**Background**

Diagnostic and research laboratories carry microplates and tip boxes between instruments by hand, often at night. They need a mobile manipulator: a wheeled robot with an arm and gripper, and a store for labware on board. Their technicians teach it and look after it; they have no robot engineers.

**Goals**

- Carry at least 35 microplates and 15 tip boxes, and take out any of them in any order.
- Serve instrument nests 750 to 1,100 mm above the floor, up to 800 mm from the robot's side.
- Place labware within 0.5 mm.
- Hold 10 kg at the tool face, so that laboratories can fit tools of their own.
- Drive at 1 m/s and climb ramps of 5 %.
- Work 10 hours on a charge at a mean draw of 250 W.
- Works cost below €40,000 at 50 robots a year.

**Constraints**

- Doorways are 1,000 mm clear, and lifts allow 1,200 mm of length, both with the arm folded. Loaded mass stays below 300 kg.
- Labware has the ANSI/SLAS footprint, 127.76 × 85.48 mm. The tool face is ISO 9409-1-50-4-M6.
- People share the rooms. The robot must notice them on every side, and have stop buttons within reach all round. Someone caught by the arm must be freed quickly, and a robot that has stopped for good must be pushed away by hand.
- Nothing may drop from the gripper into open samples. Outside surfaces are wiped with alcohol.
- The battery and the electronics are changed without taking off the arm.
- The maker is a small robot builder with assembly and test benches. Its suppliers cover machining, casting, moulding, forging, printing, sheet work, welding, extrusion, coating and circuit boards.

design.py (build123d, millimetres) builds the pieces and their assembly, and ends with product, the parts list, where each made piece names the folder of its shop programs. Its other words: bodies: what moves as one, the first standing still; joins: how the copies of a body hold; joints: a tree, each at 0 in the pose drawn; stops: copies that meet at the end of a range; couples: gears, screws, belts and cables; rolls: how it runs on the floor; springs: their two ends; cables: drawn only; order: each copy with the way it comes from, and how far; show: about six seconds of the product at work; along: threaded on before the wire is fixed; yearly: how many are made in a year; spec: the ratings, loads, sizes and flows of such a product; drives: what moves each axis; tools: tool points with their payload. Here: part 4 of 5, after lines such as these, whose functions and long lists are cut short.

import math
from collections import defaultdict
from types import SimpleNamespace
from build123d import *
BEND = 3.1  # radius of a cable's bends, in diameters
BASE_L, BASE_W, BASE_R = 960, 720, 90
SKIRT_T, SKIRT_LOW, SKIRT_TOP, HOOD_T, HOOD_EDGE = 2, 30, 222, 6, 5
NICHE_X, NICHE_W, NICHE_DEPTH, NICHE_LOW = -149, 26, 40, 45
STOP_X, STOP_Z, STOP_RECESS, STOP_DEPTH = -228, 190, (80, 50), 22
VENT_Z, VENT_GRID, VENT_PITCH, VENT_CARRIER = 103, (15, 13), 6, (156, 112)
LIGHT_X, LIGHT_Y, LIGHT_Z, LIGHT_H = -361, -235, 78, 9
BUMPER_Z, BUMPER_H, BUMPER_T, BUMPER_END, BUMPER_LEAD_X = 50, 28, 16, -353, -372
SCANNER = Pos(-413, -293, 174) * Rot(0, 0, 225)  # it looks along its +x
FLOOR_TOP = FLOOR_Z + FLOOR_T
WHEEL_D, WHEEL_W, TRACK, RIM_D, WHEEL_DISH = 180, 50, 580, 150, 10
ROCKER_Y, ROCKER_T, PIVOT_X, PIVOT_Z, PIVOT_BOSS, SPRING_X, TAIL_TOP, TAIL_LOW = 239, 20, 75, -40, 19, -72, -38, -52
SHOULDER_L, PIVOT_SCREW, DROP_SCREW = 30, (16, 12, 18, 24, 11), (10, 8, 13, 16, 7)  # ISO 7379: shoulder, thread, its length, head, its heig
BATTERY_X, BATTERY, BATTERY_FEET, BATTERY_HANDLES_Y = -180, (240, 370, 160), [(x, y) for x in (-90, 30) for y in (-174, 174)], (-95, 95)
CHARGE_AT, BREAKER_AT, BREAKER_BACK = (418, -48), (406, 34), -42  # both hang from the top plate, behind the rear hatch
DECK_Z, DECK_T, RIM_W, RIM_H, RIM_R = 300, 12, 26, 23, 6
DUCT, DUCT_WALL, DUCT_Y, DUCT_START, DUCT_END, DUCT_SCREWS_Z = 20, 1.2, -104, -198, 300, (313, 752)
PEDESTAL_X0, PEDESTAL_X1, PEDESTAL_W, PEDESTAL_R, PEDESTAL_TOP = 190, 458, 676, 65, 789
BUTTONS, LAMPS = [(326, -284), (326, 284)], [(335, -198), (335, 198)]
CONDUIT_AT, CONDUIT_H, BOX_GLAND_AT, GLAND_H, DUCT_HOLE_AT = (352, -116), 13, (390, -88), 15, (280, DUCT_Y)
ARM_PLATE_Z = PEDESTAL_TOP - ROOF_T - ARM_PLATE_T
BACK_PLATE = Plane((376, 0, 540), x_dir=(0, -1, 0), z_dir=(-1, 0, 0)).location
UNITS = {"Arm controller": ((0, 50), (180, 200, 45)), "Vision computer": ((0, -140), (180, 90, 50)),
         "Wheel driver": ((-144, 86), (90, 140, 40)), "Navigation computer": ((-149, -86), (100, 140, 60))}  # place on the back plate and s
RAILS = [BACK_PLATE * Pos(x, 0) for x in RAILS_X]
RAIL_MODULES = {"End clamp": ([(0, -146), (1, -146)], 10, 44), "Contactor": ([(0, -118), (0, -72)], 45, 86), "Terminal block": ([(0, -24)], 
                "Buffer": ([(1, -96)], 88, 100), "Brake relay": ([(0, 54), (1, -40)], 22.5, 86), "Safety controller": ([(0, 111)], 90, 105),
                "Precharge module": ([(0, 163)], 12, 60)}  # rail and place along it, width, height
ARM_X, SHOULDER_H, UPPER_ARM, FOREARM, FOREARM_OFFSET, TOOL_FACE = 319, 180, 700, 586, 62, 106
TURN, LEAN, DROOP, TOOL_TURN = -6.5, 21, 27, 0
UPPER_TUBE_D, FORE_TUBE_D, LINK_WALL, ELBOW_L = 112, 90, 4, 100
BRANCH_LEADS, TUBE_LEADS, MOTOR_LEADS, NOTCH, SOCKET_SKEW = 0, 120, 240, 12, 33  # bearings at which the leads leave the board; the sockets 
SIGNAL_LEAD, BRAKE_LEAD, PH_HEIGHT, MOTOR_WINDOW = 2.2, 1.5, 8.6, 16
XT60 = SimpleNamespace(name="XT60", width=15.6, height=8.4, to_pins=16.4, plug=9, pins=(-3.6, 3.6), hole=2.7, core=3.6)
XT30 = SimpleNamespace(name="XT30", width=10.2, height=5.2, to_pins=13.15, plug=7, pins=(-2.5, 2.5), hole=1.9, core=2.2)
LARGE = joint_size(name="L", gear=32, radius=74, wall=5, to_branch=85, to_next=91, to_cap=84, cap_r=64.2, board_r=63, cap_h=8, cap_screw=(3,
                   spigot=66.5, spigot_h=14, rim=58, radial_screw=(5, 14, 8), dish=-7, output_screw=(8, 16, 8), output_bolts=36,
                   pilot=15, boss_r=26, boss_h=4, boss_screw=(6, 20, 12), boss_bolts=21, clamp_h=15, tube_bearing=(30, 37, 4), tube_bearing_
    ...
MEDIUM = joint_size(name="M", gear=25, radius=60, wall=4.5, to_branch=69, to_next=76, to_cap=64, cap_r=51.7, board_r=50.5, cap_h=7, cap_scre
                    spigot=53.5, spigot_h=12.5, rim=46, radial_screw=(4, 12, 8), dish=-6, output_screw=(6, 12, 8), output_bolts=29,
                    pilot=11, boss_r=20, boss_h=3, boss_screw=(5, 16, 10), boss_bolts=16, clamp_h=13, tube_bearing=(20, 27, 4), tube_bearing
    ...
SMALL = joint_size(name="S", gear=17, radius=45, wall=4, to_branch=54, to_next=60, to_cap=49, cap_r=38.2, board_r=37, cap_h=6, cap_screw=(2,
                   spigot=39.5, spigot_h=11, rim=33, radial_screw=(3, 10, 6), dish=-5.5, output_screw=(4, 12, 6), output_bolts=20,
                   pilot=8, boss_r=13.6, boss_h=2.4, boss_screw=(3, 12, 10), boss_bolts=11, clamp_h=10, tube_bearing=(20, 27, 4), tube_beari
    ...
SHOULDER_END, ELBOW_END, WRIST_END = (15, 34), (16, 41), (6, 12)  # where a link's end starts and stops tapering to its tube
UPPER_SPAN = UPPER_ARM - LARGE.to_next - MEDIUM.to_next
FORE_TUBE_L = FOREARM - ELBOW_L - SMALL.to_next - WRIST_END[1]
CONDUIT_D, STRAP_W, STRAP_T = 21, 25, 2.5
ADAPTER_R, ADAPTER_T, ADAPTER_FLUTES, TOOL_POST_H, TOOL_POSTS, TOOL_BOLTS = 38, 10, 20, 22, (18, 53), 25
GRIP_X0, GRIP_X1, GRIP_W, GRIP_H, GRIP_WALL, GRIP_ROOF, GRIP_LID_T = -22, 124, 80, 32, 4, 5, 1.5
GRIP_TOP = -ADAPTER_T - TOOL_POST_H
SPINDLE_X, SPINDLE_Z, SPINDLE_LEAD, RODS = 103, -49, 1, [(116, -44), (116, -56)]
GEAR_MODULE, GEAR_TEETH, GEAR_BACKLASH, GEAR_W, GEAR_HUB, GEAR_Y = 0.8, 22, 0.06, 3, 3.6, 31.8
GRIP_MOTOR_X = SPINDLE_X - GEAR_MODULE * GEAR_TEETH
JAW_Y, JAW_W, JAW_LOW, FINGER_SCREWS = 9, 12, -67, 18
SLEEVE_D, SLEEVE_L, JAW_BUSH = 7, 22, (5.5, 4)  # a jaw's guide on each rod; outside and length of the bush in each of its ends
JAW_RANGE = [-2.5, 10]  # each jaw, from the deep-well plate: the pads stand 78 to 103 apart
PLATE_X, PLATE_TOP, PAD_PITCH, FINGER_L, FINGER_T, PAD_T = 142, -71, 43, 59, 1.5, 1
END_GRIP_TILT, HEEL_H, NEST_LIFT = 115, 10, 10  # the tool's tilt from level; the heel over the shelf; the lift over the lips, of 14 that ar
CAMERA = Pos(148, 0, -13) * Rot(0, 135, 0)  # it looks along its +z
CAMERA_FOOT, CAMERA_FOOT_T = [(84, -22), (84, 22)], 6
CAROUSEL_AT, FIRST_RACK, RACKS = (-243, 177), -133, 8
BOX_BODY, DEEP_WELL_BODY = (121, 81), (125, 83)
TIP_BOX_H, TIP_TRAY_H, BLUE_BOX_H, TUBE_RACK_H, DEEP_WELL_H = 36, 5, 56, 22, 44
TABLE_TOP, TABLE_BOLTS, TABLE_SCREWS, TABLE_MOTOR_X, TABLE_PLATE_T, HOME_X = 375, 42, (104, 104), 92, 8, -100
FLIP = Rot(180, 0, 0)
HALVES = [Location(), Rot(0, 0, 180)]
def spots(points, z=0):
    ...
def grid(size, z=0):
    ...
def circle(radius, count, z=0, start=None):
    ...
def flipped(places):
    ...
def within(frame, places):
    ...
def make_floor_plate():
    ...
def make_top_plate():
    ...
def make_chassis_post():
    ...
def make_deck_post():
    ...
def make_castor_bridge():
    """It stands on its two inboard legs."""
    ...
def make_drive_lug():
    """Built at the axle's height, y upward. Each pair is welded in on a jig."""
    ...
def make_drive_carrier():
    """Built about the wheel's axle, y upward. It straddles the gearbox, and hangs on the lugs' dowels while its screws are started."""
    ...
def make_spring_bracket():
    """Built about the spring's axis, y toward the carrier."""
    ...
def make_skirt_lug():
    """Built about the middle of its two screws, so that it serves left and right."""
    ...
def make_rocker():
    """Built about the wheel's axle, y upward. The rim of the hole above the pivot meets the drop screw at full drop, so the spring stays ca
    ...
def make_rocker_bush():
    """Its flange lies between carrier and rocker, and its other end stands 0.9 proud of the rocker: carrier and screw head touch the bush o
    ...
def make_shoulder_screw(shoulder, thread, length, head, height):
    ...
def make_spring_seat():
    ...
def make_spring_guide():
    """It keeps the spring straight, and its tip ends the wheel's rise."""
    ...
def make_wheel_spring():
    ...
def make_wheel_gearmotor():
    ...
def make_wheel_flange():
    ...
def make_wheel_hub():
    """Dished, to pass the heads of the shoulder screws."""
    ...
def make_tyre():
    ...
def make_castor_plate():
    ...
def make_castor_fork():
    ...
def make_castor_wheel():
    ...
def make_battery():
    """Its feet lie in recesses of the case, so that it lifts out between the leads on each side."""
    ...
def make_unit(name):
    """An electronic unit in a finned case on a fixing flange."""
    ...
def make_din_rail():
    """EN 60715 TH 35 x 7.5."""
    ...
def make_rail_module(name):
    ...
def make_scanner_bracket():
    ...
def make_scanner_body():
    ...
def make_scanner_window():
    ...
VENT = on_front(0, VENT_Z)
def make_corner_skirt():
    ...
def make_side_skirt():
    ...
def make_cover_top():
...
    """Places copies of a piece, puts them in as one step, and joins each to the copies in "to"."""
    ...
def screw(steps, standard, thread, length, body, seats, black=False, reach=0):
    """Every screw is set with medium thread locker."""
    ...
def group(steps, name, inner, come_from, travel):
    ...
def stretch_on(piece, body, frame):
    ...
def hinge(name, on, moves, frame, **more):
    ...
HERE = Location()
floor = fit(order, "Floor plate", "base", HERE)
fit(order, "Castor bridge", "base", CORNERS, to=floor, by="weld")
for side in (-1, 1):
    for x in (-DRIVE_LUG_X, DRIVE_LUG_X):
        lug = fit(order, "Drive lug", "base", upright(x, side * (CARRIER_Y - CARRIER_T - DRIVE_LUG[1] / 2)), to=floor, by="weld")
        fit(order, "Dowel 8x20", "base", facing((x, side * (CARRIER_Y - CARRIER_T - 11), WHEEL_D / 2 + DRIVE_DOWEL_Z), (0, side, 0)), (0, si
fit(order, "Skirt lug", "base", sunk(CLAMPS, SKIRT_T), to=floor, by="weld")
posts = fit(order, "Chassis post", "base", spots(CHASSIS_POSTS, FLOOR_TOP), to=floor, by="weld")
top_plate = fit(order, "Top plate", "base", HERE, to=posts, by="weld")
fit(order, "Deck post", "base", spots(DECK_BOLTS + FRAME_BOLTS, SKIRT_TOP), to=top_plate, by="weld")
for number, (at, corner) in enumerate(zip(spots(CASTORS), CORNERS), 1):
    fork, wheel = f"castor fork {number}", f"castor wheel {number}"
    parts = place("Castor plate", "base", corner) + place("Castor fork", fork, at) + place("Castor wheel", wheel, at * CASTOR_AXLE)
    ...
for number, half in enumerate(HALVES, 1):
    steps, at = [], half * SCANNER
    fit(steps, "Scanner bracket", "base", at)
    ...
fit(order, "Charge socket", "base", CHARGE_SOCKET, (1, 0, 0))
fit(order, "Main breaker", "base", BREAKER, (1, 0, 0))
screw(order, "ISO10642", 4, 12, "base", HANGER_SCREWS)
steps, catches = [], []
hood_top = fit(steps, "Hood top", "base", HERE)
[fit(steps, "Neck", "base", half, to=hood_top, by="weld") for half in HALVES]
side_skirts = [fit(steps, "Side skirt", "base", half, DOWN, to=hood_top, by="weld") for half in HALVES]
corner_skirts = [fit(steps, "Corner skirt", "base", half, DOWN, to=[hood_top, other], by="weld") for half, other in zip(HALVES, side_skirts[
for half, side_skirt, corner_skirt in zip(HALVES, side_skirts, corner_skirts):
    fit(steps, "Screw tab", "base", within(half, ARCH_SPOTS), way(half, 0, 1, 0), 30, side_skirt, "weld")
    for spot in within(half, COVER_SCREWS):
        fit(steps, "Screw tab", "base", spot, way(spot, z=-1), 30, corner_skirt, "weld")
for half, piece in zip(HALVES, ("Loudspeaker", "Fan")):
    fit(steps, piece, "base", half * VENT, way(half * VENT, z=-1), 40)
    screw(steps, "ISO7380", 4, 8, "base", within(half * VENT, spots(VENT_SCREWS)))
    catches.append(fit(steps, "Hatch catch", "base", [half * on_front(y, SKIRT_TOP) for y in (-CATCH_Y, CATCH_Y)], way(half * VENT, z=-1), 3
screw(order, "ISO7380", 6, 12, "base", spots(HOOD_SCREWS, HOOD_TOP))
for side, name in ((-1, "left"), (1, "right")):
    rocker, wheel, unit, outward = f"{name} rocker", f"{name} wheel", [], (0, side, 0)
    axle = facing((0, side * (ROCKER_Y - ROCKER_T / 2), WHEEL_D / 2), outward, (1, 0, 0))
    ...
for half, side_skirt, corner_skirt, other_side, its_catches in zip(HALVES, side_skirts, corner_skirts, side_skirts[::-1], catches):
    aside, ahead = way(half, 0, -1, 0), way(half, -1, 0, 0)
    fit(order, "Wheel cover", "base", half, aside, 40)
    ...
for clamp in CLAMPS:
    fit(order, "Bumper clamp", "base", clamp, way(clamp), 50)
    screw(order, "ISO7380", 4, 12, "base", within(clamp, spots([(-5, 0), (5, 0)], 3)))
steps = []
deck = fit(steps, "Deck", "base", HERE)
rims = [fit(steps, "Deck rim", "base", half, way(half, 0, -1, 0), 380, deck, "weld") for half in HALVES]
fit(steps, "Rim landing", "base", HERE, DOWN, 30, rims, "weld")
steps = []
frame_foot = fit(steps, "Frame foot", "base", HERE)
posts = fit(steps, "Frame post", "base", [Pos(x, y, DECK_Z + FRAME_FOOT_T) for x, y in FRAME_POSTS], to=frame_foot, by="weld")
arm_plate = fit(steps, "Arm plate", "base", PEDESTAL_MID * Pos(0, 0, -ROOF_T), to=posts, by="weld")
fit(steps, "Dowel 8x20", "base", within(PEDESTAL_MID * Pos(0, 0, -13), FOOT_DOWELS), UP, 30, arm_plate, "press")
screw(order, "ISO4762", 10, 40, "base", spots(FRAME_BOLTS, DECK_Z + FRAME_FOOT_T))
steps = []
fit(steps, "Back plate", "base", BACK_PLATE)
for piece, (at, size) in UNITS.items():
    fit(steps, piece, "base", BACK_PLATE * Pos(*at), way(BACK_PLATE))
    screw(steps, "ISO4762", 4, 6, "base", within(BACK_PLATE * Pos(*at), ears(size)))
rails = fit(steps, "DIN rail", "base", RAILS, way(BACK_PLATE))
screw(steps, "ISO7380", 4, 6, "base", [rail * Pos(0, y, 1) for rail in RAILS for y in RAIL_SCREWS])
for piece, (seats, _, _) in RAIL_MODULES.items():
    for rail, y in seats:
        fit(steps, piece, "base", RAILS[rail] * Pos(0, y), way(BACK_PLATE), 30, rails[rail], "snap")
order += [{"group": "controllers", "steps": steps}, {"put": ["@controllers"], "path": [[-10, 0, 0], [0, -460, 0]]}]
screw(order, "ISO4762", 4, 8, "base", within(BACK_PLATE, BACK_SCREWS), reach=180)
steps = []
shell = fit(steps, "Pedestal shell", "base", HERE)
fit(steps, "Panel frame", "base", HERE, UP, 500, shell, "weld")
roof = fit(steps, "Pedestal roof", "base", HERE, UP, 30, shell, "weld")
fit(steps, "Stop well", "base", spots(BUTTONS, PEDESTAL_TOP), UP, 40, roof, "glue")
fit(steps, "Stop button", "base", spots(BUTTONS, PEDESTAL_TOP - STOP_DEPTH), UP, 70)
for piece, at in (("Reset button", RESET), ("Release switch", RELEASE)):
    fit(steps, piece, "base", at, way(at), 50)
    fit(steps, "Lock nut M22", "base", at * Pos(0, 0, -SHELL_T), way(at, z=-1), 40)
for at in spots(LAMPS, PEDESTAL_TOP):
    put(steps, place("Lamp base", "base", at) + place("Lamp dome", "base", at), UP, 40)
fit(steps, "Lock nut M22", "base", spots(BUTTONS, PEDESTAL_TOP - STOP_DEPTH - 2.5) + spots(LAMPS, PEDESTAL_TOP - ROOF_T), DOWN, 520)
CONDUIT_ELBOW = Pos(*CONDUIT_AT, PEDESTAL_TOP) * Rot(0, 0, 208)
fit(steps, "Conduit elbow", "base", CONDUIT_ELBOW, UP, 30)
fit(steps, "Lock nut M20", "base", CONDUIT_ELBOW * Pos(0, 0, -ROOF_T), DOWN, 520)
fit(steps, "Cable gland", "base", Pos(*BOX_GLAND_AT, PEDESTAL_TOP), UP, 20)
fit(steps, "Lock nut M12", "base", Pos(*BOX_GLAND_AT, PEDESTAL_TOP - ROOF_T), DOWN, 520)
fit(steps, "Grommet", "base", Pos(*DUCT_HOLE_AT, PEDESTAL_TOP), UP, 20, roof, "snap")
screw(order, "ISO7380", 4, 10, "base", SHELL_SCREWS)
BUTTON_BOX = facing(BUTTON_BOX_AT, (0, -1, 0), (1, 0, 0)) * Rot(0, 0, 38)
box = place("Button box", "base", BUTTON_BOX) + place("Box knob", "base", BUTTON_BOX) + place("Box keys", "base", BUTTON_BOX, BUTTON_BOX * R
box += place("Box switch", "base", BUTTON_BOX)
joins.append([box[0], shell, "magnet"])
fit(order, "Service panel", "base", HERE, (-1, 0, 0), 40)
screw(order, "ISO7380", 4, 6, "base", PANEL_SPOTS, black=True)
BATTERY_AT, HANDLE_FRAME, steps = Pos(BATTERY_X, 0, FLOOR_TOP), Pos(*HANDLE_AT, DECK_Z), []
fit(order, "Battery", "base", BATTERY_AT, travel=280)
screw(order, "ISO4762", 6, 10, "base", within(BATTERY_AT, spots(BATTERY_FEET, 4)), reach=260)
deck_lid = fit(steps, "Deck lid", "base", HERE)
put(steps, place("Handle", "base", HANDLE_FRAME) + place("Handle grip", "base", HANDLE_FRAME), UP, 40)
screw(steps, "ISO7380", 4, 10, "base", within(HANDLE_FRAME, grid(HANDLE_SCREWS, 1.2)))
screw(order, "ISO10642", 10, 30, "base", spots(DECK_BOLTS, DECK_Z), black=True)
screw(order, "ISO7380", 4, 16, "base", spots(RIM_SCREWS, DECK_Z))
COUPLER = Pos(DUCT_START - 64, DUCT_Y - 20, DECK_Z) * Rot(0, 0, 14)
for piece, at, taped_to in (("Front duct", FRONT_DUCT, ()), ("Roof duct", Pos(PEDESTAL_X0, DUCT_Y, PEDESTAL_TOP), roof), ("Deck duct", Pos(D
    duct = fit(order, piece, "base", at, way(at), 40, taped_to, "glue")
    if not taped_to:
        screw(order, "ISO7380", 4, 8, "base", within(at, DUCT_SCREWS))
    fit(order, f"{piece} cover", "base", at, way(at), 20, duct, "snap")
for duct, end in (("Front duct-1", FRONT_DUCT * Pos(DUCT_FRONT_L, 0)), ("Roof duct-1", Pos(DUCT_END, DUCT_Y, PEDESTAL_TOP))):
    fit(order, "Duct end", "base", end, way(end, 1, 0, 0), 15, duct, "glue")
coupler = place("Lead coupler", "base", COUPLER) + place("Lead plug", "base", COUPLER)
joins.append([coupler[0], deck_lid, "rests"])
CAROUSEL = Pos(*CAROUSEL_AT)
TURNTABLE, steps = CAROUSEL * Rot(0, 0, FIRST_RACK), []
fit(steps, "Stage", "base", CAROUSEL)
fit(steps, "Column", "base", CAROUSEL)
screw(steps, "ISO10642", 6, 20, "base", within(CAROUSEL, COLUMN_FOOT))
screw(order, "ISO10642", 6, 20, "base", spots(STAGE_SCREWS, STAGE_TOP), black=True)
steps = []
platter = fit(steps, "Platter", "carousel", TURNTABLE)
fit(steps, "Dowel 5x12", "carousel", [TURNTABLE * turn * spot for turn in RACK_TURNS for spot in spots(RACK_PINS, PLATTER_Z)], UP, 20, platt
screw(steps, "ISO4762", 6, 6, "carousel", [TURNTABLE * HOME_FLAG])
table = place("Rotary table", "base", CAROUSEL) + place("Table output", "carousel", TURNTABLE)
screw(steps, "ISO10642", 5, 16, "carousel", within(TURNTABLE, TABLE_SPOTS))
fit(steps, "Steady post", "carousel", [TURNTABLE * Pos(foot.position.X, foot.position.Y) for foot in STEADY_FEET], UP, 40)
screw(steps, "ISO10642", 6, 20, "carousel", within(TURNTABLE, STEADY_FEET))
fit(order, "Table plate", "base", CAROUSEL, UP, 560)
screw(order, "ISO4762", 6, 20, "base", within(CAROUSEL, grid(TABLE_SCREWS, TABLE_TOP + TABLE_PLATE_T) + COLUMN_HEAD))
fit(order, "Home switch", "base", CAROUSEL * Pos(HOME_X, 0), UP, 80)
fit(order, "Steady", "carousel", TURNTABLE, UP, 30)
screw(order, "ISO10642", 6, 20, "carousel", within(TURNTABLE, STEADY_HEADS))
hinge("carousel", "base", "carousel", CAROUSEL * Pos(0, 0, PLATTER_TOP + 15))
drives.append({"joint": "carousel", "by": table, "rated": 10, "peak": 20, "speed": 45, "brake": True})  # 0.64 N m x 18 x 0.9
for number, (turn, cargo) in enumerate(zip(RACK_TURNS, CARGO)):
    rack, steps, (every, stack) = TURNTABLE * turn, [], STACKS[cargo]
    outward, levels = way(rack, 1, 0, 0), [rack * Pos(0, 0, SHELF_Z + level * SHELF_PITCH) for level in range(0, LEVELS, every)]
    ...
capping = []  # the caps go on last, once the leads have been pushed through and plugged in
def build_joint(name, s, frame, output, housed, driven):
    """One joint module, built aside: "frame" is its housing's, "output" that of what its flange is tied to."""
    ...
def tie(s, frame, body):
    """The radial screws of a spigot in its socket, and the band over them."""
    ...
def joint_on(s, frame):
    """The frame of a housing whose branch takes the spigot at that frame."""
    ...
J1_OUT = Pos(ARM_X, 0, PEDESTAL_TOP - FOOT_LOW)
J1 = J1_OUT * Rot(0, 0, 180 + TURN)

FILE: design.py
J2_OUT = J1 * LARGE.branch
J2 = J2_OUT * Rot(0, 0, 180 + LEAN)
UPPER = J2 * LARGE.branch
UPPER_END = UPPER * Pos(0, 0, UPPER_SPAN) * FLIP
J3 = joint_on(MEDIUM, UPPER_END)
J3_OUT = J3 * Rot(0, 0, LEAN + DROOP - 132)
FORE = J3_OUT * Pos(0, 0, -FOREARM_OFFSET) * Rot(0, 90, 0)
FORE_END = FORE * Pos(0, 0, FOREARM - SMALL.to_next) * Rot(0, 180, 0)
J4 = joint_on(SMALL, FORE_END)
J4_OUT = J4 * Rot(0, 0, 180 + DROOP)
J5 = joint_on(SMALL, J4_OUT)
J5_OUT = J5 * Rot(0, 0, -90)
J6 = joint_on(SMALL, J5_OUT)
J6_OUT = J6 * Rot(0, 0, TOOL_TURN - 90)
TOOL = J6_OUT * Pos(0, 0, TOOL_LOW)

fit(order, "Arm foot", "base", J1_OUT, UP, 40)
screw(order, "ISO4762", 8, 30, "base", within(J1_OUT, at_height(FOOT_SCREWS, FOOT_LOW + FOOT_SEAT)))
group(order, "J1", build_joint("J1", LARGE, J1, J1_OUT, "shoulder", "base"), UP, 60)
tie(LARGE, J1_OUT, "base")
group(order, "J2", build_joint("J2", LARGE, J2, J2_OUT, "upper arm", "shoulder"), way(J2), 25)
tie(LARGE, J2_OUT, "shoulder")
steps = []  # TIG welded on a jig, dressed and painted as one; what distortion is left is calibrated out
shoulder_end = fit(steps, "Shoulder end", "upper arm", UPPER)
upper_tube = fit(steps, "Upper tube", "upper arm", UPPER * Pos(0, 0, SHOULDER_END[1]), way(UPPER), 30, shoulder_end, "weld")
fit(steps, "Elbow end", "upper arm", UPPER_END, way(UPPER), 30, upper_tube, "weld")
group(order, "upper link", steps, way(UPPER), 60)
tie(LARGE, UPPER, "upper arm")
group(order, "J3", build_joint("J3", MEDIUM, J3, J3_OUT, "upper arm", "forearm"), way(UPPER), 60)
tie(MEDIUM, UPPER_END, "upper arm")
steps = []
elbow = fit(steps, "Elbow", "forearm", J3_OUT)
fore_tube = fit(steps, "Fore tube", "forearm", FORE * Pos(0, 0, ELBOW_L), way(FORE), 30, elbow, "weld")
fit(steps, "Wrist end", "forearm", FORE_END, way(FORE), 30, fore_tube, "weld")
group(order, "fore link", steps, way(J3, z=-1), 60)
tie(MEDIUM, J3_OUT, "forearm")
for name, frame, output, socket, housed, driven in (("J4", J4, J4_OUT, FORE_END, "forearm", "wrist 1"), ("J5", J5, J5_OUT, J4_OUT, "wrist 1", "wrist 2"), ("J6", J6, J6_OUT, J5_OUT, "wrist 2", "tool")):
    group(order, name, build_joint(name, SMALL, frame, output, housed, driven), way(socket, z=-1), 60)
    tie(SMALL, socket, housed)
steps = []
tool_flange = fit(steps, "Tool flange", "tool", J6_OUT)
fit(steps, "Tool button", "tool", J6_OUT * TOOL_BUTTON, way(J6_OUT * TOOL_BUTTON), 25)
fit(steps, "Tool socket", "tool", J6_OUT * TOOL_SOCKET, way(J6_OUT * TOOL_SOCKET), 25)
group(order, "tool flange", steps, DOWN, 40)
tie(SMALL, J6_OUT, "tool")
order += capping

# With 10 kg at full reach to the side, 150 N m hold the far castors down, and J2's peak torque takes 115 of them; the controller ramps J2 at 2 rad/s2, which takes 56, and holds it to 90 degrees/s, so that it stands before the brakes close at 0.8 s.
ELBOW_BEND = 90 - LEAN + DROOP
hinge("J1", "base", "shoulder", J1, range=[-175 - TURN, 175 - TURN])
hinge("J2", "shoulder", "upper arm", J2, range=[-175 - LEAN, 175 - LEAN])  # the controller holds it within 95 of upright; further down the arm would meet the pedestal
hinge("J3", "upper arm", "forearm", J3, range=[-160 - ELBOW_BEND, 160 - ELBOW_BEND])
hinge("J4", "forearm", "wrist 1", J4, range=[-175 - DROOP, 175 - DROOP])
hinge("J5", "wrist 1", "wrist 2", J5, range=[-265, 85])
hinge("J6", "wrist 2", "tool", J6, range=[-175, 175])

# ---- gripper and camera
steps = []
adapter = fit(steps, "Tool adapter", "tool", TOOL)
fit(steps, "Dowel 6x12", "tool", TOOL * Pos(TOOL_BOLTS, 0, -7), UP, 20, adapter, "press")
group(order, "tool adapter", steps, DOWN, 30)
screw(order, "ISO4762", 6, 12, "tool", within(TOOL, flipped(circle(TOOL_BOLTS, 4, 6.2 - ADAPTER_T))))
fit(order, "Tool post", "tool", within(TOOL, grid(TOOL_POSTS, GRIP_TOP)), DOWN, 30)
gripper, SIDEWAYS, FORWARD = [], way(TOOL, 0, 1, 0), way(TOOL, 1, 0, 0)
SPINDLE, GRIP_MOTOR = TOOL * across(SPINDLE_X, SPINDLE_Z), TOOL * across(GRIP_MOTOR_X, SPINDLE_Z)
gripper_body = fit(gripper, "Gripper body", "tool", TOOL)
fit(gripper, "Lead bush", "tool", TOOL * GRIP_LEAD, way(TOOL * GRIP_LEAD), 15, gripper_body, "press")
steps, at = [], GRIP_MOTOR * Pos(0, 0, GEAR_Y)
fit(steps, "Motor bracket", "tool", TOOL)
motor = place("Gripper motor", "tool", GRIP_MOTOR * Pos(0, 0, MOTOR_FACE_Y)) + place("Gripper shaft", "gripper shaft", GRIP_MOTOR * Pos(0, 0, MOTOR_FACE_Y))
put(steps, motor, way(TOOL, 0, -1, 0), 50)
screw(steps, "ISO4762", 2, 5, "tool", within(TOOL, MOTOR_SCREWS))
pinion = fit(steps, "Gear", "gripper shaft", at, SIDEWAYS, 20)
screw(steps, "ISO4026", 2, 4, "gripper shaft", [at * SET_SCREW])
group(gripper, "gripper drive", steps, DOWN, 40)
screw(gripper, "ISO7380", 3, 6, "tool", within(TOOL, BRACKET_SCREWS))
fit(gripper, "Gripper driver", "tool", TOOL, DOWN, 40)
screw(gripper, "ISO7380", 3, 6, "tool", within(TOOL, GRIP_DRIVER_SCREWS))
steps, JAWS = [], ((-1, "near jaw"), (1, "far jaw"))
spindle, = place("Spindle", "spindle", SPINDLE)
nuts = [place("Spindle nut", jaw, SPINDLE * Pos(0, 0, side * JAW_Y))[0] for side, jaw in JAWS]
put(steps, [spindle, *nuts], UP)

for (side, jaw), nut in zip(JAWS, nuts):
    carriage, outward = [], way(TOOL, 0, side, 0)
    block_name = fit(carriage, "Jaw", jaw, TOOL * Pos(0, side * JAW_Y))
    for x, z in RODS:
        at = TOOL * across(x, z, side * (JAW_Y + (SLEEVE_L - JAW_W) / 2))
        sleeve = fit(carriage, "Jaw sleeve", jaw, at, outward, 20, block_name, "press")
        for end in (-1, 1):
            fit(carriage, "Jaw bush", jaw, at * Pos(0, 0, end * (SLEEVE_L - JAW_BUSH[1]) / 2), way(at, z=end), 10, sleeve, "press")
    group(steps, jaw, carriage, outward, 45)
    joins.append([nut, block_name, "glue"])
    joints.append({"name": jaw, "type": "slide", "on": "tool", "moves": jaw, "at": point(SPINDLE, z=side * JAW_Y), "axis": outward, "range": JAW_RANGE})
    couples.append({"follows": jaw, "drive": "gripper", "ratio": SPINDLE_LEAD / 360, "between": [nut, spindle], "unit": True})
at = SPINDLE * Pos(0, 0, GEAR_Y) * Rot(0, 0, 180 / GEAR_TEETH)
wheel = fit(steps, "Gear", "spindle", at, SIDEWAYS, 20)
screw(steps, "ISO4026", 2, 4, "spindle", [at * SET_SCREW])
group(gripper, "jaws", steps, FORWARD, 50)
for side in (-1, 1):
    fit(gripper, "Spindle bush", "tool", SPINDLE * Pos(0, 0, side * (GRIP_W / 2 - 4)), way(TOOL, 0, side, 0), 15, gripper_body, "press")
fit(gripper, "Guide rod", "tool", [TOOL * across(x, z, -GRIP_W / 2) for x, z in RODS], SIDEWAYS, 90, gripper_body, "press")
steps = []
fit(steps, "Camera bracket", "tool", TOOL)
fit(steps, "Camera", "tool", TOOL * CAMERA, way(TOOL * CAMERA, -1, 0, 0), 40)
screw(steps, "ISO4762", 3, 8, "tool", within(TOOL, CAMERA_SCREWS))
group(gripper, "camera", steps, UP, 40)
screw(gripper, "ISO4762", 3, 10, "tool", within(TOOL, spots(CAMERA_FOOT, GRIP_TOP + CAMERA_FOOT_T)))
group(order, "gripper", gripper, DOWN, 120)
screw(order, "ISO4762", 5, 35, "tool", within(TOOL, flipped(grid(TOOL_POSTS, CEILING))))
fit(order, "Gripper lid", "tool", TOOL, DOWN, 20)
screw(order, "ISO7380", 3, 8, "tool", within(TOOL, LID_SPOTS))
for (side, jaw), half in zip(JAWS, HALVES[::-1]):
    steps, at = [], TOOL * Pos(PLATE_X, 0) * half
    finger = fit(steps, "Finger", jaw, at)
    pads = fit(steps, "Finger pad", jaw, [at * across(x, PLATE_TOP - 8, GRIPPED) for x in (-PAD_PITCH / 2, PAD_PITCH / 2)], way(at, 0, -1, 0), 10, finger, "glue")
    group(order, f"{jaw} finger", steps, DOWN, 20)
    screw(order, "ISO7380", 3, 8, jaw, within(at, FINGER_SPOTS))
GRIPPED_PLATE = TOOL * Pos(PLATE_X, 0, PLATE_TOP - DEEP_WELL_H)
plate = fit(order, "Deep well plate", "plate", GRIPPED_PLATE, DOWN, 30)
HEEL, HEEL_SEAT = Vector(PLATE_X + FINGER_L / 2, 0, JAW_LOW - FINGER_T), Vector(PLATE_X + DEEP_WELL_BODY[0] / 2, 0, PLATE_TOP - DEEP_WELL_H + HEEL_H)
REGRIP = Pos((HEEL + HEEL_SEAT) / 2 + (HEEL - HEEL_SEAT).cross(Vector(0, 1, 0)) / 2 / math.tan(math.radians(END_GRIP_TILT / 2)))  # tool and plate turn about this point from one grip to the other
LET_GO = 30
joints.append({"name": "plate", "type": "turn-slide", "on": "tool", "moves": "plate", "at": point(TOOL * REGRIP), "axis": list(DOWN), "about": way(TOOL, 0, -1, 0),
               "range": {"slide": [0, LET_GO], "turn": [0, END_GRIP_TILT]}, "after": {"plate.slide": LET_GO}, "comes_out": True, "holds_by": [pads[0], plate]})
JAWS_SHUT, JAWS_OPEN = [360 * travel / SPINDLE_LEAD for travel in JAW_RANGE]
hinge("gripper", "tool", "spindle", SPINDLE, range=[JAWS_SHUT, JAWS_OPEN], after={"plate.slide": LET_GO})
hinge("gripper motor", "tool", "gripper shaft", GRIP_MOTOR)
couples.append({"follows": "gripper motor", "drive": "gripper", "ratio": -1, "between": [pinion, wheel]})
drives.append({"joint": "gripper", "by": motor, "rated": 0.04, "peak": 0.08, "speed": 5400})  # after friction 15 N at each jaw, 30 at peak; the jaws close at 30 mm/s, and the screw locks itself

# ---- straps for the conduit
STRAPS = [("Shoulder strap", "upper arm", UPPER * Pos(0, 0, -3) * Rot(0, 0, -104), 2 * LARGE.radius, shoulder_end),
          ("Upper arm strap", "upper arm", UPPER * Pos(0, 0, UPPER_SPAN - 56) * Rot(0, 0, -90), UPPER_TUBE_D, upper_tube),
          ("Forearm strap", "forearm", FORE * Pos(0, 0, ELBOW_L + 35) * Rot(0, 0, -90), FORE_TUBE_D, fore_tube),
          ("Forearm strap", "forearm", FORE * Pos(0, 0, ELBOW_L + FORE_TUBE_L - 40) * Rot(0, 0, -112), FORE_TUBE_D, fore_tube),
          ("Forearm strap", "tool", J6_OUT * Pos(0, 0, -14) * Rot(0, 0, -118), FORE_TUBE_D, f"Band S-{len(places['Band S'])}")]
for piece, body, frame, _, seat in STRAPS:
    joins.append([stretch_on(piece, body, frame), seat, "tie"])  # it closes on itself by its latch


# ======================================================================== cables
# 48 V, 60 A, in 10 mm2: battery, main breaker, two contactors in series in the plus, fused terminal block. The fused charge socket (30 A, 6 mm2) lies behind the breaker, and is dead when that is off. From the block:
#   wheel driver (2 x 25 A peak, 6 mm2), with one hybrid cable to each wheel's motor and encoder;
#   arm controller (30 A, 60 A for 10 s, 6 mm2), then from board to board: in 4 mm2 on XT60 plugs to J3, and behind a 15 A fuse on J3's board in 1.5 mm2 on XT30 plugs to J6.
#     All six axes at rated torque and full speed together would draw 50 A; the controller slows a move that would pass its limit. Each board reads its two encoder rings, and has a lead to its motor and one to its brake;
#   carousel servo (6 A), through the ducts with its bus lead from the arm controller; the home switch is on that servo's input.
# 48 V, 2 A, fed ahead of the contactors through the first brake relay and its fuse: the arm's control line, in the signal lead with the CAN pair. Logic, gate drivers and brake coils of the joints have no other supply.
#   The CAN pair ends in 120 ohm in the arm controller and in the gripper's driver.
#   The same relay feeds the terminal block through the precharge module (1 A at most). It closes 1 s before the contactors, so these meet a charged bus; the diode keeps the bus from feeding the control line.
# 24 V, 10 A: converter, fed ahead of the contactors. From it: the logic of arm controller and wheel driver, fan, navigation computer (data of both scanners, lights, lamps, loudspeaker, antennas, wheel bus),
#   vision computer (camera and ring light, in the conduit), safety controller, and the charger of the buffer.
# 24 V, 0.6 A: the wheel driver's brake output, through the second brake relay, and by a lead of its own to each wheel's brake.
# The safety controller reads both scanners, both bumpers, the five stop buttons, the reset button, the release switch and the charge socket's interlock.
#   Its outputs: both contactors, both brake relays, the arm controller's stop inputs (for arm and carousel), and the wheel driver's stop inputs and safe torque off.
#   A scanner's field gives a stop of category 2: the drives ramp down and hold, their standstill is monitored, nothing is switched off, and work goes on when the field is free.
#   A stop button or a bumper gives one of category 1: the same ramp; then, at standstill or after 0.8 s, safe torque off, both brake relays and both contactors drop, and all brakes close by their springs.
#     So does a ramp or a standstill that isn't kept. Controllers and computers stay alive; only the reset button arms the drives again.
#   While the charger is plugged in, the wheels stay in safe torque off with their brakes shut.
# To free someone from the arm, a key of the button box is held: the first brake relay alone closes, the precharge module brings the bus up for the gate drivers, and the boards short their windings and then lift their brakes, so that the arm can be pushed aside and only creeps by itself.
# To push the base, the release switch is turned: it feeds both wheel brakes from the buffer, for two hours, past driver, relay, breaker and battery; its break contact keeps all drives off meanwhile.
# 48 V, 1 A: J6's board, through the fused tool socket to the gripper's driver and motor; the teach button is on that driver's input.
RED, BLACK_LEAD, GREY, ORANGE, YELLOW = "#b82820 plastic", "black rubber", "grey plastic", "#e07820 plastic", "#d8c030 plastic"


def rounded(vector):
    return [round(v, 4) for v in vector]


def lead(d, finish, *runs):
    """A cable laid in straights and bends; each run is a body, a frame and corner points in it."""
    stations = [(body, Vector(point(frame, *p))) for body, frame, points in runs for p in points]
    ways = [(b - a).normalized() for (_, a), (_, b) in zip(stations, stations[1:])]
    marks = [(*stations[0], ways[0])]
    for (body, corner), before, after in zip(stations[1:], ways, ways[1:]):
        reach = BEND * d * math.tan(math.radians(before.get_angle(after)) / 2)
        marks += [(body, corner - before * reach, before), (body, corner + after * reach, after)]
    marks.append((*stations[-1], ways[-1]))
    apart = [mark for mark, following in zip(marks, marks[1:]) if (following[1] - mark[1]).length > 0.6] + marks[-1:]
    cables.append({"d": d, "finish": finish, "through": [[body, rounded(at), rounded(along)] for body, at, along in apart]})


def hose(d, finish, *stations):
    """A cable that hangs free: body, point, and its direction where something guides it."""
    through = []
    for k, (body, at, *guided) in enumerate(stations):
        along = Vector(guided[0]) if guided else sum(((Vector(b[1]) - Vector(a[1])).normalized() for a, b in (stations[k - 1:k + 1], stations[k:k + 2])), Vector())
        through.append([body, list(at), rounded(along.normalized())])
    cables.append({"d": d, "finish": finish, "through": through})


def wire(d, finish, *points):
    lead(d, finish, ("base", HERE, points))


def down_to(end, z):
    return [(*end[:2], z), end]


def up_from(start, z):
    return down_to(start, z)[::-1]


def terminal(module, x, y=0, which=0):
    """A clamp of a rail module: on one of its shoulders, or on its top. It looks forward."""
    seats, _, height = RAIL_MODULES[module]
    rail, along = seats[which]
    return point(RAILS[rail], x, along + y, height - 14 * (abs(x) > 22))


def plug(unit, x, end):
    """A plug on a unit's top, below or above its fins. It looks forward."""
    at, size = UNITS[unit]
    return point(BACK_PLATE * Pos(*at), x, end * (size[1] / 2 - 10), size[2])


def forward_from(start, x):
    return [start, (x, *start[1:])]


def jumper(d, finish, start, end, x):
    """Between two units on the back plate."""
    wire(d, finish, *forward_from(start, x), *forward_from(end, x)[::-1])


def up_to(end, lane, z):
    """From the bay at that height, up a lane through the deck, and across to a unit on the back plate."""
    return [(*lane, z), (*lane, end[2]), *forward_from(end, lane[0])[::-1]]


def from_switch(d, finish, switch, aside, end, x, *by_way_of):
    """From the back of a switch in the pedestal's side to a unit on the back plate."""
    wire(d, finish, point(switch, *aside, -32), point(switch, *aside, -48), *by_way_of, *forward_from(end, x)[::-1])


# ---- 48 V
BATTERY_PLUG = (BATTERY_X + BATTERY[0] / 2 - 40, FLOOR_TOP + BATTERY[2] + 8)
for pole, finish, feed in ((-9, RED, terminal("Contactor", -34)), (9, BLACK_LEAD, terminal("Terminal block", -38, -16))):
    line, load, charge = [point(BREAKER, BREAKER_BACK, y, 26 + pole) for y in (-32, 30, 38)]
    wire(7, finish, *up_from((BATTERY_PLUG[0], pole - 142, BATTERY_PLUG[1]), 262), *down_to((312, 116 + pole, line[2]), 262), (344, *line[1:]), line)
    wire(7, finish, load, (335, *load[1:]), (320, -24, load[2] - 36), *up_to(feed, (280, pole / 2 - 72), load[2] - 36))
    socket = point(CHARGE_SOCKET, pole, 6, 30)
    wire(5, finish, *up_from(socket, 140 - pole), (344 + pole / 3, charge[1] - 8, 140 - pole), (344 + pole / 3, *charge[1:]), charge)
    jumper(5, finish, terminal("Terminal block", -30, pole / 3 - 4), plug("Wheel driver", 6 + pole / 2, -1), 286 + pole / 3)
    jumper(5, finish, terminal("Terminal block", -38, 12 + pole / 3), plug("Arm controller", 70 + pole / 2, -1), 304 + pole / 3)
jumper(7, RED, terminal("Contactor", 34, -8), terminal("Contactor", 34, 0, 1), 280)
jumper(7, RED, terminal("Contactor", -34, -10, 1), terminal("Terminal block", 8), 268)
load = point(BREAKER, BREAKER_BACK, 22, 26)
wire(4, RED, load, (345, *load[1:]), *up_to(terminal("Converter", -34, -12), (274, -46), load[2]))
jumper(3, RED, terminal("Converter", 34), terminal("Brake relay", 34), 278)
jumper(3, YELLOW, terminal("Brake relay", -34, -5), plug("Arm controller", 70, 1), 292)
jumper(3, RED, terminal("Brake relay", -34, 5), terminal("Precharge module", 34), 252)
jumper(3, RED, terminal("Precharge module", 42), terminal("Terminal block", 42), 256)
for side, name in ((-1, "left"), (1, "right")):
    y = side * (ROCKER_Y - ROCKER_T / 2 - 145)
    lead(7, ORANGE, (f"{name} rocker", HERE, [(36, y - 6, WHEEL_D / 2), (70, y - 6, WHEEL_D / 2)]), ("base", HERE, [(130, y - 6, 150), (200, y - 6, 100 + 5 * side), *up_to(plug("Wheel driver", 28, -side), (314, 66 + 5 * side), 100 + 5 * side)]))
    lead(3, GREY, (f"{name} rocker", HERE, [(36, y + 6, WHEEL_D / 2), (70, y + 6, WHEEL_D / 2)]), ("base", HERE, [(130, y + 6, 150), (200, y + 6, 120), *up_to(terminal("Brake relay", 34, -3 * side - 4, 1), (259, 44 + 3 * side), 120)]))

# ---- 24 V and signals
jumper(4, RED, terminal("Converter", 26, 10), terminal("Safety controller", 34, -36), 270)
jumper(4, RED, terminal("Converter", -34, -4), plug("Navigation computer", 42, 1), 264)
jumper(3, RED, terminal("Converter", -42, 16), plug("Arm controller", 30, 1), 279)
jumper(3, RED, terminal("Converter", -42, 8), plug("Wheel driver", -20, 1), 265)
jumper(3, RED, terminal("Converter", -42, -16), terminal("Buffer", 34, 20), 279)
wire(3, RED, point(HALVES[1] * VENT, z=-SKIRT_T - 28), *up_to(terminal("Converter", -34, 4), (274, -32), VENT_Z))
jumper(4, GREY, plug("Navigation computer", -30, 1), plug("Wheel driver", -20, -1), 300)
for x, end in ((-8, terminal("Contactor", -8, 0, 0)), (0, terminal("Contactor", 0, 0, 1)), (8, terminal("Brake relay", 8))):
    jumper(3, YELLOW, terminal("Safety controller", x, -30), end, 258)
jumper(3, YELLOW, terminal("Safety controller", -16, 0), terminal("Brake relay", 8, 6, 1), 260)
jumper(4, YELLOW, terminal("Safety controller", -40, 38), plug("Arm controller", 50, 1), 271)
jumper(4, YELLOW, terminal("Safety controller", -40, 22), plug("Wheel driver", 16, 1), 264)
jumper(3, GREY, plug("Wheel driver", -36, -1), terminal("Brake relay", -34, 0, 1), 280)
from_switch(3, RED, RELEASE, (-5, -4), terminal("Buffer", -34, 20), 278, (278, 290, 620))
from_switch(3, GREY, RELEASE, (-5, 4), terminal("Brake relay", 34, 6, 1), 290)
from_switch(3, YELLOW, RELEASE, (5, 0), terminal("Safety controller", -16, 40), 260, (260, 200, 706), (260, -150, 706))
from_switch(3, YELLOW, RESET, (0, 0), terminal("Safety controller", -8, 40), 260, (260, 210, 712), (260, -170, 712))
wire(3, YELLOW, *up_from(point(CHARGE_SOCKET, 0, -10, 30), 122), *up_to(terminal("Safety controller", -40, 0), (259, -56), 122))
jumper(4, RED, terminal("Converter", -34, 12), plug("Vision computer", 60, 1), 270)
jumper(4, GREY, plug("Navigation computer", 32, 1), plug("Vision computer", -50, 1), 294)
jumper(4, GREY, plug("Vision computer", 0, 1), plug("Arm controller", 0, -1), 308)

LANE = -202  # the way along each side, between battery and chassis posts
NAVIGATOR_LANES = [(293, 298, 288, 303), (268, 278, 263, 273)]  # where the leads of each side's antenna, lights and scanner rise into the pedestal


def to_navigator(x, z):
    """The nearer a lane lies to the back plate, the nearer is its plug, so that no leads cross."""
    return up_to(plug("Navigation computer", 2 * (x - 283), -1), (x, 56), z)


for k, half in enumerate(HALVES):
    side, stop_y = 2 * k - 1, STOP_DEPTH + 32 - BASE_W / 2
    for n, points in enumerate((
            [(STOP_X, stop_y, STOP_Z), (STOP_X, -292, STOP_Z), (-265, -292, STOP_Z), (-265, LANE, STOP_Z)],
            [point(SCANNER, y=-8), point(SCANNER, y=-8, z=-24), (-355, -225, 150), (-355, -225, 184), (-322, LANE, 184)],
            [(BUMPER_LEAD_X, -BASE_W / 2, BUMPER_Z), (BUMPER_LEAD_X, -347, BUMPER_Z), (BUMPER_LEAD_X, -347, 125), (-300, -335, 125), (-300, -335, 178), (-300, LANE, 178)])):
        z, lane = points[-1][2], (270, side * (20 - 6 * n))
        lead(4, YELLOW, ("base", half, points), ("base", HERE, [(235, -side * LANE, z), *up_to(terminal("Safety controller", -30, 6 * n + 18 * k - 40), lane, z)]))
    for x, (d, finish, points) in zip(NAVIGATOR_LANES[k], (
            (3, BLACK_LEAD, [(NICHE_X, NICHE_DEPTH + 6 - BASE_W / 2, 58), (NICHE_X, -295, 58), (NICHE_X, -295, 196), (NICHE_X, LANE, 196)]),
            (3, GREY, [(LIGHT_X - 4, -355.5, LIGHT_Z), (LIGHT_X - 4, -344, LIGHT_Z), (-278, -344, LIGHT_Z), (-278, -344, 201), (-278, LANE, 201)]),
            (3, GREY, [(4 - LIGHT_X, -355.5, LIGHT_Z), (4 - LIGHT_X, -344, LIGHT_Z), (288, -344, LIGHT_Z), (288, -344, 206), (288, LANE, 206)]),
            (4, GREY, [point(SCANNER, y=8), point(SCANNER, y=8, z=-24), (-345, -235, 150), (-345, -235, 211), (-312, LANE, 211)]))):
        start, y, z = point(half, *points[-1])
        lead(d, finish, ("base", half, points), ("base", HERE, [(x, y, z)] * (x != start) + to_navigator(x, z)))
    end = terminal("Safety controller", -30, 8 * k + 10)
    wire(4, YELLOW, (*BUTTONS[k], PEDESTAL_TOP - STOP_DEPTH - 32), (*BUTTONS[k], 720), (270, side * 150, 725 + 5 * k), *[(270, -138, 730)] * k, (270, -130 - 8 * k, end[2]), *forward_from(end, 270)[::-1])
    end = plug("Navigation computer", 10 * k + 6, 1)
    wire(3, GREY, (*LAMPS[k], PEDESTAL_TOP - 20), (*LAMPS[k], 744 - 4 * k), (254, end[1], 744 - 4 * k), *forward_from(end, 254)[::-1])
wire(3, GREY, point(VENT, z=-SKIRT_T - 28), (-340, 0, VENT_Z), (-340, 0, 172), (-340, -LANE, 172), (283, -LANE, 172), *to_navigator(283, 172))

# ---- button box, and carousel
hose(6, "#d8606a plastic", ("base", point(BUTTON_BOX, 0, -68, 20), way(BUTTON_BOX, 0, -1, 0)), ("base", (395, -356, 612)), ("base", (425, -344, 628)), ("base", (451, -320, 666)), ("base", (467, -270, 722)), ("base", (468, -215, 778)),
     ("base", (448, -172, 810)), ("base", (412, -126, 826)), ("base", (*BOX_GLAND_AT, PEDESTAL_TOP + GLAND_H), DOWN), ("base", (*BOX_GLAND_AT, ARM_PLATE_Z - 4), DOWN))
end = terminal("Safety controller", -40, 28)
wire(4, YELLOW, (*BOX_GLAND_AT, ARM_PLATE_Z - 4), (*BOX_GLAND_AT, 749.5), (262, -150, 749.5), (262, -150, end[2]), *forward_from(end, 262)[::-1])
IN_DUCT, DUCT_X = DUCT / 2, PEDESTAL_X0 - DUCT / 2
for d, finish, start, lane, aside in ((4, BLACK_LEAD, terminal("Terminal block", -16, 12), 296, -1.6), (3, GREY, plug("Arm controller", 84, 1), 310, 2.1)):
    hole = (DUCT_HOLE_AT[0], DUCT_Y + aside)
    wire(d, finish, *forward_from(start, lane), (lane, -157 + 10 * aside, start[2]), (lane, -157 + 10 * aside, 710), (*hole, 740), (*hole, PEDESTAL_TOP + IN_DUCT), (DUCT_X, hole[1], PEDESTAL_TOP + IN_DUCT),
         (DUCT_X, hole[1] - 3, DECK_Z + IN_DUCT), (DUCT_START + 10, hole[1] - 6, DECK_Z + 7), point(COUPLER, 56, aside, 7))
ON_STAGE, IN_SLOT = STAGE_TOP + 2.1, DECK_Z + 4
hose(4, "white plastic", ("base", point(COUPLER, -22, 0, 7), way(COUPLER, -1, 0, 0)), ("base", (-325, -141, 308)), ("base", (-362, -134, 311)), ("base", (-375, -104, ON_STAGE), (0, 1, 0)), ("base", (-354, -70, ON_STAGE), (1, 1, 0)),
     ("base", (-305, -62, ON_STAGE), (3, 1, 0)), ("base", (CAROUSEL_AT[0], 10, ON_STAGE), (0, 1, 0)), ("base", point(CAROUSEL, 0, -72, ON_STAGE), (0, 1, 0)), ("base", point(CAROUSEL, 0, -34, IN_SLOT), (0, 1, 0)),
     ("base", point(CAROUSEL, 0, -10, IN_SLOT), (0, 1, 0)), ("base", point(CAROUSEL, 0, 3, IN_SLOT + 13), UP),
     ("base", point(CAROUSEL, 0, 3, 400), UP), ("base", point(CAROUSEL, 20, 3, 420), (1, 0, 0)), ("base", point(CAROUSEL, TABLE_MOTOR_X - 29, 3, 420), (1, 0, 0)))
lead(3, GREY, ("base", CAROUSEL, [(HOME_X, 0, TABLE_TOP + TABLE_PLATE_T + 10), (HOME_X, 0, 440), (TABLE_MOTOR_X - 29, 0, 440)]))


# ---- through the arm
def core_start(s, which, k, d):
    """Core k of a power socket, from its plug to the corner behind it."""
    kind, mouth = power_sockets(s)[which]
    return [point(mouth, -kind.plug - back, kind.pins[k], kind.height / 2) for back in (0, BEND * d + 0.5)]


def signal_start(s, which, d):
    """The lead of a small socket, from its plug to the corner above it."""
    return [point(small_sockets(s)[which][1], 0, 1.75, PH_HEIGHT + up) for up in (0, BEND * d + 0.2)]


def lane(s, k):
    """The place of minus, plus or the signal lead in the centre tube."""
    return point(Rot(0, 0, TUBE_LEADS + (90, -90, 180)[k]), 0.9 * s.tube_plug.core)[:2]


def through_tube(s, k):
    """From the board over the cable plate and down into the centre tube."""
    if k == 2:
        start = signal_start(s, 1, SIGNAL_LEAD)
    else:
        start = core_start(s, 1, k, s.tube_plug.core)
        start.append([*start[1][:2], start[1][2] + 2 * BEND * s.tube_plug.core + 0.2 + k])
    return [*start, (*lane(s, k), start[-1][2]), (*lane(s, k), s.board)]


def to_branch(s, k):
    """From the board down through its notch to the height of the branch."""
    if k == 2:
        start = signal_start(s, 0, SIGNAL_LEAD)
        start.append([s.riser + 0.5, NOTCH / 2 - 1.7, start[1][2]])
    else:
        start = core_start(s, 0, k, s.branch_plug.core)
    return [*start, (*start[-1][:2], s.to_branch + (-2, 2, 0)[k])]


(_, CONTROLLER_Y), CONTROLLER = UNITS["Arm controller"]
for k, finish in enumerate((BLACK_LEAD, RED, YELLOW)):
    thick, thin = [SIGNAL_LEAD if k == 2 else kind.core for kind in (XT60, XT30)]
    down = lambda s, housed, driven, frame, *more: [(housed, frame, through_tube(s, k)), (driven, frame, [(*lane(s, k), z) for z in (0, *more)])]
    lead(thick, finish, *down(LARGE, "shoulder", "base", J1, 750 - J1.position.Z), ("base", BACK_PLATE, [(10 * k - 10, CONTROLLER_Y + CONTROLLER[1] / 2 + up, 21) for up in (28, 0)]))
    lead(thick, finish, *down(LARGE, "upper arm", "shoulder", J2), ("shoulder", J1, to_branch(LARGE, k)[::-1]))
    lead(thick, finish, ("upper arm", J2, to_branch(LARGE, k)), ("upper arm", J3, to_branch(MEDIUM, k)[::-1]))
    lead(thin, finish, *down(MEDIUM, "upper arm", "forearm", J3, 3 * k - 3 - FOREARM_OFFSET), ("forearm", J4, to_branch(SMALL, k)[::-1]))
    lead(thin, finish, *down(SMALL, "forearm", "wrist 1", J4), ("wrist 1", J5, to_branch(SMALL, k)[::-1]))
    lead(thin, finish, *down(SMALL, "wrist 1", "wrist 2", J5), ("wrist 2", J6, to_branch(SMALL, k)[::-1]))
    lead(thin, finish, *down(SMALL, "wrist 2", "tool", J6, TOOL_SOCKET.position.Z + 2.4 * (k - 1)), ("tool", J6_OUT * TOOL_SOCKET, [(2.4 * (k - 1), 0, -10)]))
lead(2, GREY, ("tool", J6_OUT * TOOL_BUTTON, [(0, 0, -14), (0, 0, -24)]), ("tool", J6_OUT * TOOL_SOCKET, [(0, 3.2, -20), (0, 3.2, -10)]))
for s, frame, body in ((LARGE, J1, "shoulder"), (LARGE, J2, "upper arm"), (MEDIUM, J3, "upper arm"), (SMALL, J4, "forearm"), (SMALL, J5, "wrist 1"), (SMALL, J6, "wrist 2")):
    window, coil = Rot(0, 0, MOTOR_LEADS), s.cup_end + s.brake_h / 2
    for k, finish in enumerate((RED, YELLOW, BLACK_LEAD)):
        start, out = core_start(s, 2, k, s.motor_lead), s.stator + s.stator_h + BEND * s.motor_lead + 0.2
        winding = point(window, s.winding, (1 - k) * (s.motor_lead + 0.4))[:2]
        lead(s.motor_lead, finish, (body, frame, [*start, (*start[1][:2], out), (*winding, out), (*winding, s.stator + s.stator_h)]))
    start, notch = signal_start(s, 2, BRAKE_LEAD), point(window, s.riser + 0.5, NOTCH / 2 - 1.4)[:2]
    lead(BRAKE_LEAD, GREY, (body, frame, [*start, (*notch, start[1][2]), (*notch, coil), (*[v * s.brake_r / math.hypot(*notch) for v in notch], coil)]))
lead(4, BLACK_LEAD, ("tool", J6_OUT * TOOL_SOCKET, [(0, 0, 14), (0, 0, 32)]), ("tool", TOOL * GRIP_LEAD, [(0, 0, 30), (0, 0, -30)]), ("tool", TOOL, [(32, -10, SPINDLE_Z)]))
lead(2, GREY, ("tool", TOOL, [(x, y, SPINDLE_Z) for x, y in ((56, -10), (70, -10), (70, -31), (GRIP_MOTOR_X, -31), (GRIP_MOTOR_X, MOTOR_FACE_Y - 46))]))

# ---- the camera's cables, in the conduit along the arm; it is a spiral hose with a smooth polyurethane skin, and slides in its clips
CLIPS = [(body, frame * Pos(conduit_offset(diameter), 0)) for _, body, frame, diameter, _ in STRAPS]


def through_clip(k, way_along=1):
    body, frame = CLIPS[k]
    return [(body, point(frame, z=way_along * z), way(frame, z=way_along)) for z in (-STRAP_W / 2, STRAP_W / 2)]


hose(CONDUIT_D, "black plastic", ("base", point(CONDUIT_ELBOW, 26, 0, CONDUIT_H), way(CONDUIT_ELBOW, 1, 0, 0)), ("base", (280, -143, 804)), ("shoulder", (222, -139, 820)), ("shoulder", (158, -124, 860)), ("shoulder", (112, -108, 912)),
     ("shoulder", (92, -88, 972)), ("upper arm", (102, -56, 1024)), *through_clip(0), ("upper arm", (134, 62, 1300)), *through_clip(1), ("upper arm", (182, 184, 1616)), ("upper arm", (228, 202, 1678)),
     ("forearm", (290, 240, 1714)), ("forearm", (330, 298, 1706)), ("forearm", (326, 350, 1656)), *through_clip(2), *through_clip(3), ("wrist 1", (322, 795, 1426)), ("wrist 2", (323, 884, 1408)), ("wrist 2", (311, 944, 1358)), *through_clip(4, -1))
for y in (-4, 4):
    lead(6, BLACK_LEAD, ("tool", CLIPS[4][1], [(y, 0, -STRAP_W / 2), (y, 0, -52 - y)]), ("tool", TOOL, [(54 - y, -48 - y, -14 - y), (54, y, -14), (54, y, 64)]), ("tool", TOOL * CAMERA, [(0, y, -72)]))
wire(4, BLACK_LEAD, plug("Vision computer", 80, 1), (312, -80, 435), (312, CONDUIT_AT[1], 465), (*CONDUIT_AT, 540), point(CONDUIT_ELBOW, z=CONDUIT_H), point(CONDUIT_ELBOW, 26, 0, CONDUIT_H))

# ======================================================================== assembly
def copies(piece, shape):
    return [frame * shape for frame in places[piece]]


if __name__ == "__main__":
    assembly = Compound(children=[
        *copies("Floor plate", make_floor_plate()),  # Floor plate
        *copies("Castor bridge", make_castor_bridge()),  # Castor bridge
        *copies("Drive lug", make_drive_lug()),  # Drive lug
        *copies("Drive carrier", make_drive_carrier()),  # Drive carrier
        *copies("Spring bracket", make_spring_bracket()),  # Spring bracket
        *copies("Spring guide", make_spring_guide()),  # Spring guide
        *copies("Skirt lug", make_skirt_lug()),  # Skirt lug
        *copies("Chassis post", make_chassis_post()),  # Chassis post
        *copies("Top plate", make_top_plate()),  # Top plate
        *copies("Deck post", make_deck_post()),  # Deck post
        *copies("Castor plate", make_castor_plate()),  # Castor plate
        *copies("Castor fork", make_castor_fork()),  # Castor fork
        *copies("Castor wheel", make_castor_wheel()),  # Castor wheel
        *copies("Rocker", make_rocker()),  # Rocker
        *copies("Rocker bush", make_rocker_bush()),  # Rocker bush
        *copies("Wheel gearmotor", make_wheel_gearmotor()),  # Wheel gearmotor
        *copies("Wheel flange", make_wheel_flange()),  # Wheel flange
        *copies("Spring seat", make_spring_seat()),  # Spring seat
        *copies("Wheel spring", make_wheel_spring()),  # Wheel spring
        *copies("Wheel hub", make_wheel_hub()),  # Wheel hub
        *copies("Tyre", make_tyre()),  # Tyre
        *copies("Pivot screw", make_shoulder_screw(*PIVOT_SCREW)),  # Pivot screw
        *copies("Drop screw", make_shoulder_screw(*DROP_SCREW)),  # Drop screw
        *copies("Battery", make_battery()),  # Battery
        *copies("Wheel driver", make_unit("Wheel driver")),  # Wheel driver
        *copies("Navigation computer", make_unit("Navigation computer")),  # Navigation computer
        *copies("DIN rail", make_din_rail()),  # DIN rail
        *copies("Contactor", make_rail_module("Contactor")),  # Contactor
        *copies("Terminal block", make_rail_module("Terminal block")),  # Terminal block
        *copies("Converter", make_rail_module("Converter")),  # Converter
        *copies("Buffer", make_rail_module("Buffer")),  # Buffer
        *copies("Safety controller", make_rail_module("Safety controller")),  # Safety controller
        *copies("Brake relay", make_rail_module("Brake relay")),  # Brake relay
        *copies("Precharge module", make_rail_module("Precharge module")),  # Precharge module
        *copies("End clamp", make_rail_module("End clamp")),  # End clamp
        *copies("Scanner bracket", make_scanner_bracket()),  # Scanner bracket
        *copies("Scanner", make_scanner_body()),  # Scanner
        *copies("Scanner window", make_scanner_window()),  # Scanner window
        *copies("Charge socket", make_charge_socket()),  # Charge socket
        *copies("Main breaker", make_main_breaker()),  # Main breaker
        *copies("Hood top", make_hood_top()),  # Hood top
        *copies("Neck", make_neck()),  # Neck
        *copies("Side skirt", make_side_skirt()),  # Side skirt
        *copies("Corner skirt", make_corner_skirt()),  # Corner skirt
        *copies("Screw tab", make_screw_tab()),  # Screw tab
        *copies("Loudspeaker", make_vent_unit(12)),  # Loudspeaker
        *copies("Hatch catch", make_hatch_catch()),  # Hatch catch
        *copies("Fan", make_vent_unit(6)),  # Fan
        *copies("Wheel cover", make_wheel_cover()),  # Wheel cover
        *copies("Scanner cover", make_scanner_cover()),  # Scanner cover
        *copies("Cover top", make_cover_top()),  # Cover top
        *copies("Hatch", make_hatch()),  # Hatch
        *copies("Antenna niche", make_antenna_niche()),  # Antenna niche
        *copies("Antenna", make_antenna()),  # Antenna
        *copies("Lock nut M8", make_lock_nut(8, 11, 3)),  # Lock nut M8
        *copies("Stop cup", make_stop_cup()),  # Stop cup
        *copies("Stop button", make_stop_button()),  # Stop button
        *copies("Lock nut M22", make_lock_nut(22, 27, 5)),  # Lock nut M22
        *copies("Light strip", make_light_strip()),  # Light strip
        *copies("Bumper", make_bumper()),  # Bumper
        *copies("Bumper clamp", make_bumper_clamp()),  # Bumper clamp
        *copies("Deck", make_deck()),  # Deck
        *copies("Deck rim", make_deck_rim()),  # Deck rim
        *copies("Rim landing", make_rim_landing()),  # Rim landing
        *copies("Deck lid", make_deck_lid()),  # Deck lid
        *copies("Handle", make_handle_dish()),  # Handle
        *copies("Handle grip", make_handle_grip()),  # Handle grip
        *copies("Frame foot", make_frame_foot()),  # Frame foot
        *copies("Frame post", make_frame_post()),  # Frame post
        *copies("Arm plate", make_arm_plate()),  # Arm plate
        *copies("Dowel 8x20", make_pin(8, 20)),  # Dowel 8x20
        *copies("Back plate", make_back_plate()),  # Back plate
        *copies("Arm controller", make_unit("Arm controller")),  # Arm controller
        *copies("Vision computer", make_unit("Vision computer")),  # Vision computer
        *copies("Pedestal shell", make_pedestal_shell()),  # Pedestal shell
        *copies("Panel frame", make_panel_frame()),  # Panel frame
        *copies("Pedestal roof", make_pedestal_roof()),  # Pedestal roof
        *copies("Stop well", make_stop_well()),  # Stop well
        *copies("Release switch", make_release_switch()),  # Release switch
        *copies("Reset button", make_reset_button()),  # Reset button
        *copies("Lamp base", make_lamp_base()),  # Lamp base
        *copies("Lamp dome", make_lamp_dome()),  # Lamp dome
        *copies("Conduit elbow", make_conduit_elbow()),  # Conduit elbow
        *copies("Lock nut M20", make_lock_nut(20, 24, 5)),  # Lock nut M20

        *copies("Cable gland", make_cable_gland()),  # Cable gland
        *copies("Lock nut M12", make_lock_nut(12, 15, 4)),  # Lock nut M12
        *copies("Grommet", make_grommet()),  # Grommet
        *copies("Button box", make_button_box()),  # Button box
        *copies("Box knob", make_box_knob()),  # Box knob
        *copies("Box keys", make_box_keys()),  # Box keys
        *copies("Box sleeve", make_box_sleeve()),  # Box sleeve
        *copies("Box switch", make_box_switch()),  # Box switch
        *copies("Service panel", make_service_panel()),  # Service panel
        *copies("Front duct", make_duct(DUCT_FRONT_L, True, DUCT_SCREWS)),  # Front duct
        *copies("Front duct cover", make_duct_cover(DUCT_FRONT_L, DUCT)),  # Front duct cover
        *copies("Roof duct", make_duct(DUCT_ROOF_L, True)),  # Roof duct
        *copies("Roof duct cover", make_duct_cover(DUCT_ROOF_L)),  # Roof duct cover
        *copies("Deck duct", make_duct(DUCT_DECK_L)),  # Deck duct
        *copies("Deck duct cover", make_duct_cover(DUCT_DECK_L)),  # Deck duct cover
        *copies("Duct end", make_duct_end()),  # Duct end
        *copies("Lead coupler", make_lead_coupler()),  # Lead coupler
        *copies("Lead plug", make_lead_plug()),  # Lead plug
        *copies("Stage", make_stage()),  # Stage
        *copies("Column", make_column()),  # Column
        *copies("Platter", make_platter()),  # Platter
        *copies("Dowel 5x12", make_pin(5, 12)),  # Dowel 5x12
        *copies("Rotary table", make_table_case()),  # Rotary table
        *copies("Table output", make_table_output()),  # Table output
        *copies("Steady post", make_steady_post()),  # Steady post
        *copies("Table plate", make_table_plate()),  # Table plate
        *copies("Home switch", make_home_switch()),  # Home switch
        *copies("Steady", make_steady()),  # Steady
        *copies("Spine", make_spine()),  # Spine
        *copies("Gusset", make_gusset()),  # Gusset
        *copies("Rack foot", make_rack_foot()),  # Rack foot
        *copies("Shelf", make_shelf()),  # Shelf
        *copies("Tip box", make_box(TIP_BOX_H, True)),  # Tip box
        *copies("Tip tray", make_tip_tray()),  # Tip tray
        *copies("Box lid", make_lid(17, True)),  # Box lid
        *copies("Tube rack", make_tube_rack()),  # Tube rack
        *copies("Rack lid", make_lid(8)),  # Rack lid
        *copies("Deep well plate", make_deep_well_plate()),  # Deep well plate
        *copies("Blue box", make_box(BLUE_BOX_H, False)),  # Blue box
        *copies("Arm foot", make_arm_foot()),  # Arm foot
        *copies("Motor cup L", make_motor_cup(LARGE)),  # Motor cup L
        *copies("Bearing 6806 outer", make_bearing_outer(LARGE.bearing)),  # Bearing 6806 outer
        *copies("Bearing 6806 inner", make_bearing_inner(LARGE.bearing)),  # Bearing 6806 inner
        *copies("Stator L", make_stator(LARGE)),  # Stator L
        *copies("Rotor shaft L", make_rotor_shaft(LARGE)),  # Rotor shaft L
        *copies("Rotor L", make_rotor(LARGE)),  # Rotor L
        *copies("Front plate L", make_front_plate(LARGE)),  # Front plate L
        *copies("Shaft seal L", make_shaft_seal(LARGE)),  # Shaft seal L
        *copies("Nose seal L", make_lip_seal(*LARGE.nose_seal)),  # Nose seal L
        *copies("Wave washer L", make_wave_washer(LARGE)),  # Wave washer L
        *copies("Retaining ring L", make_retaining_ring(LARGE)),  # Retaining ring L
        *copies("Bearing spacer L", make_bearing_spacer(LARGE)),  # Bearing spacer L
        *copies("Gap pad L", make_gap_pad(LARGE)),  # Gap pad L
        *copies("Circular spline L", make_circular_spline(LARGE)),  # Circular spline L
        *copies("Flexspline L", make_flexspline(LARGE)),  # Flexspline L
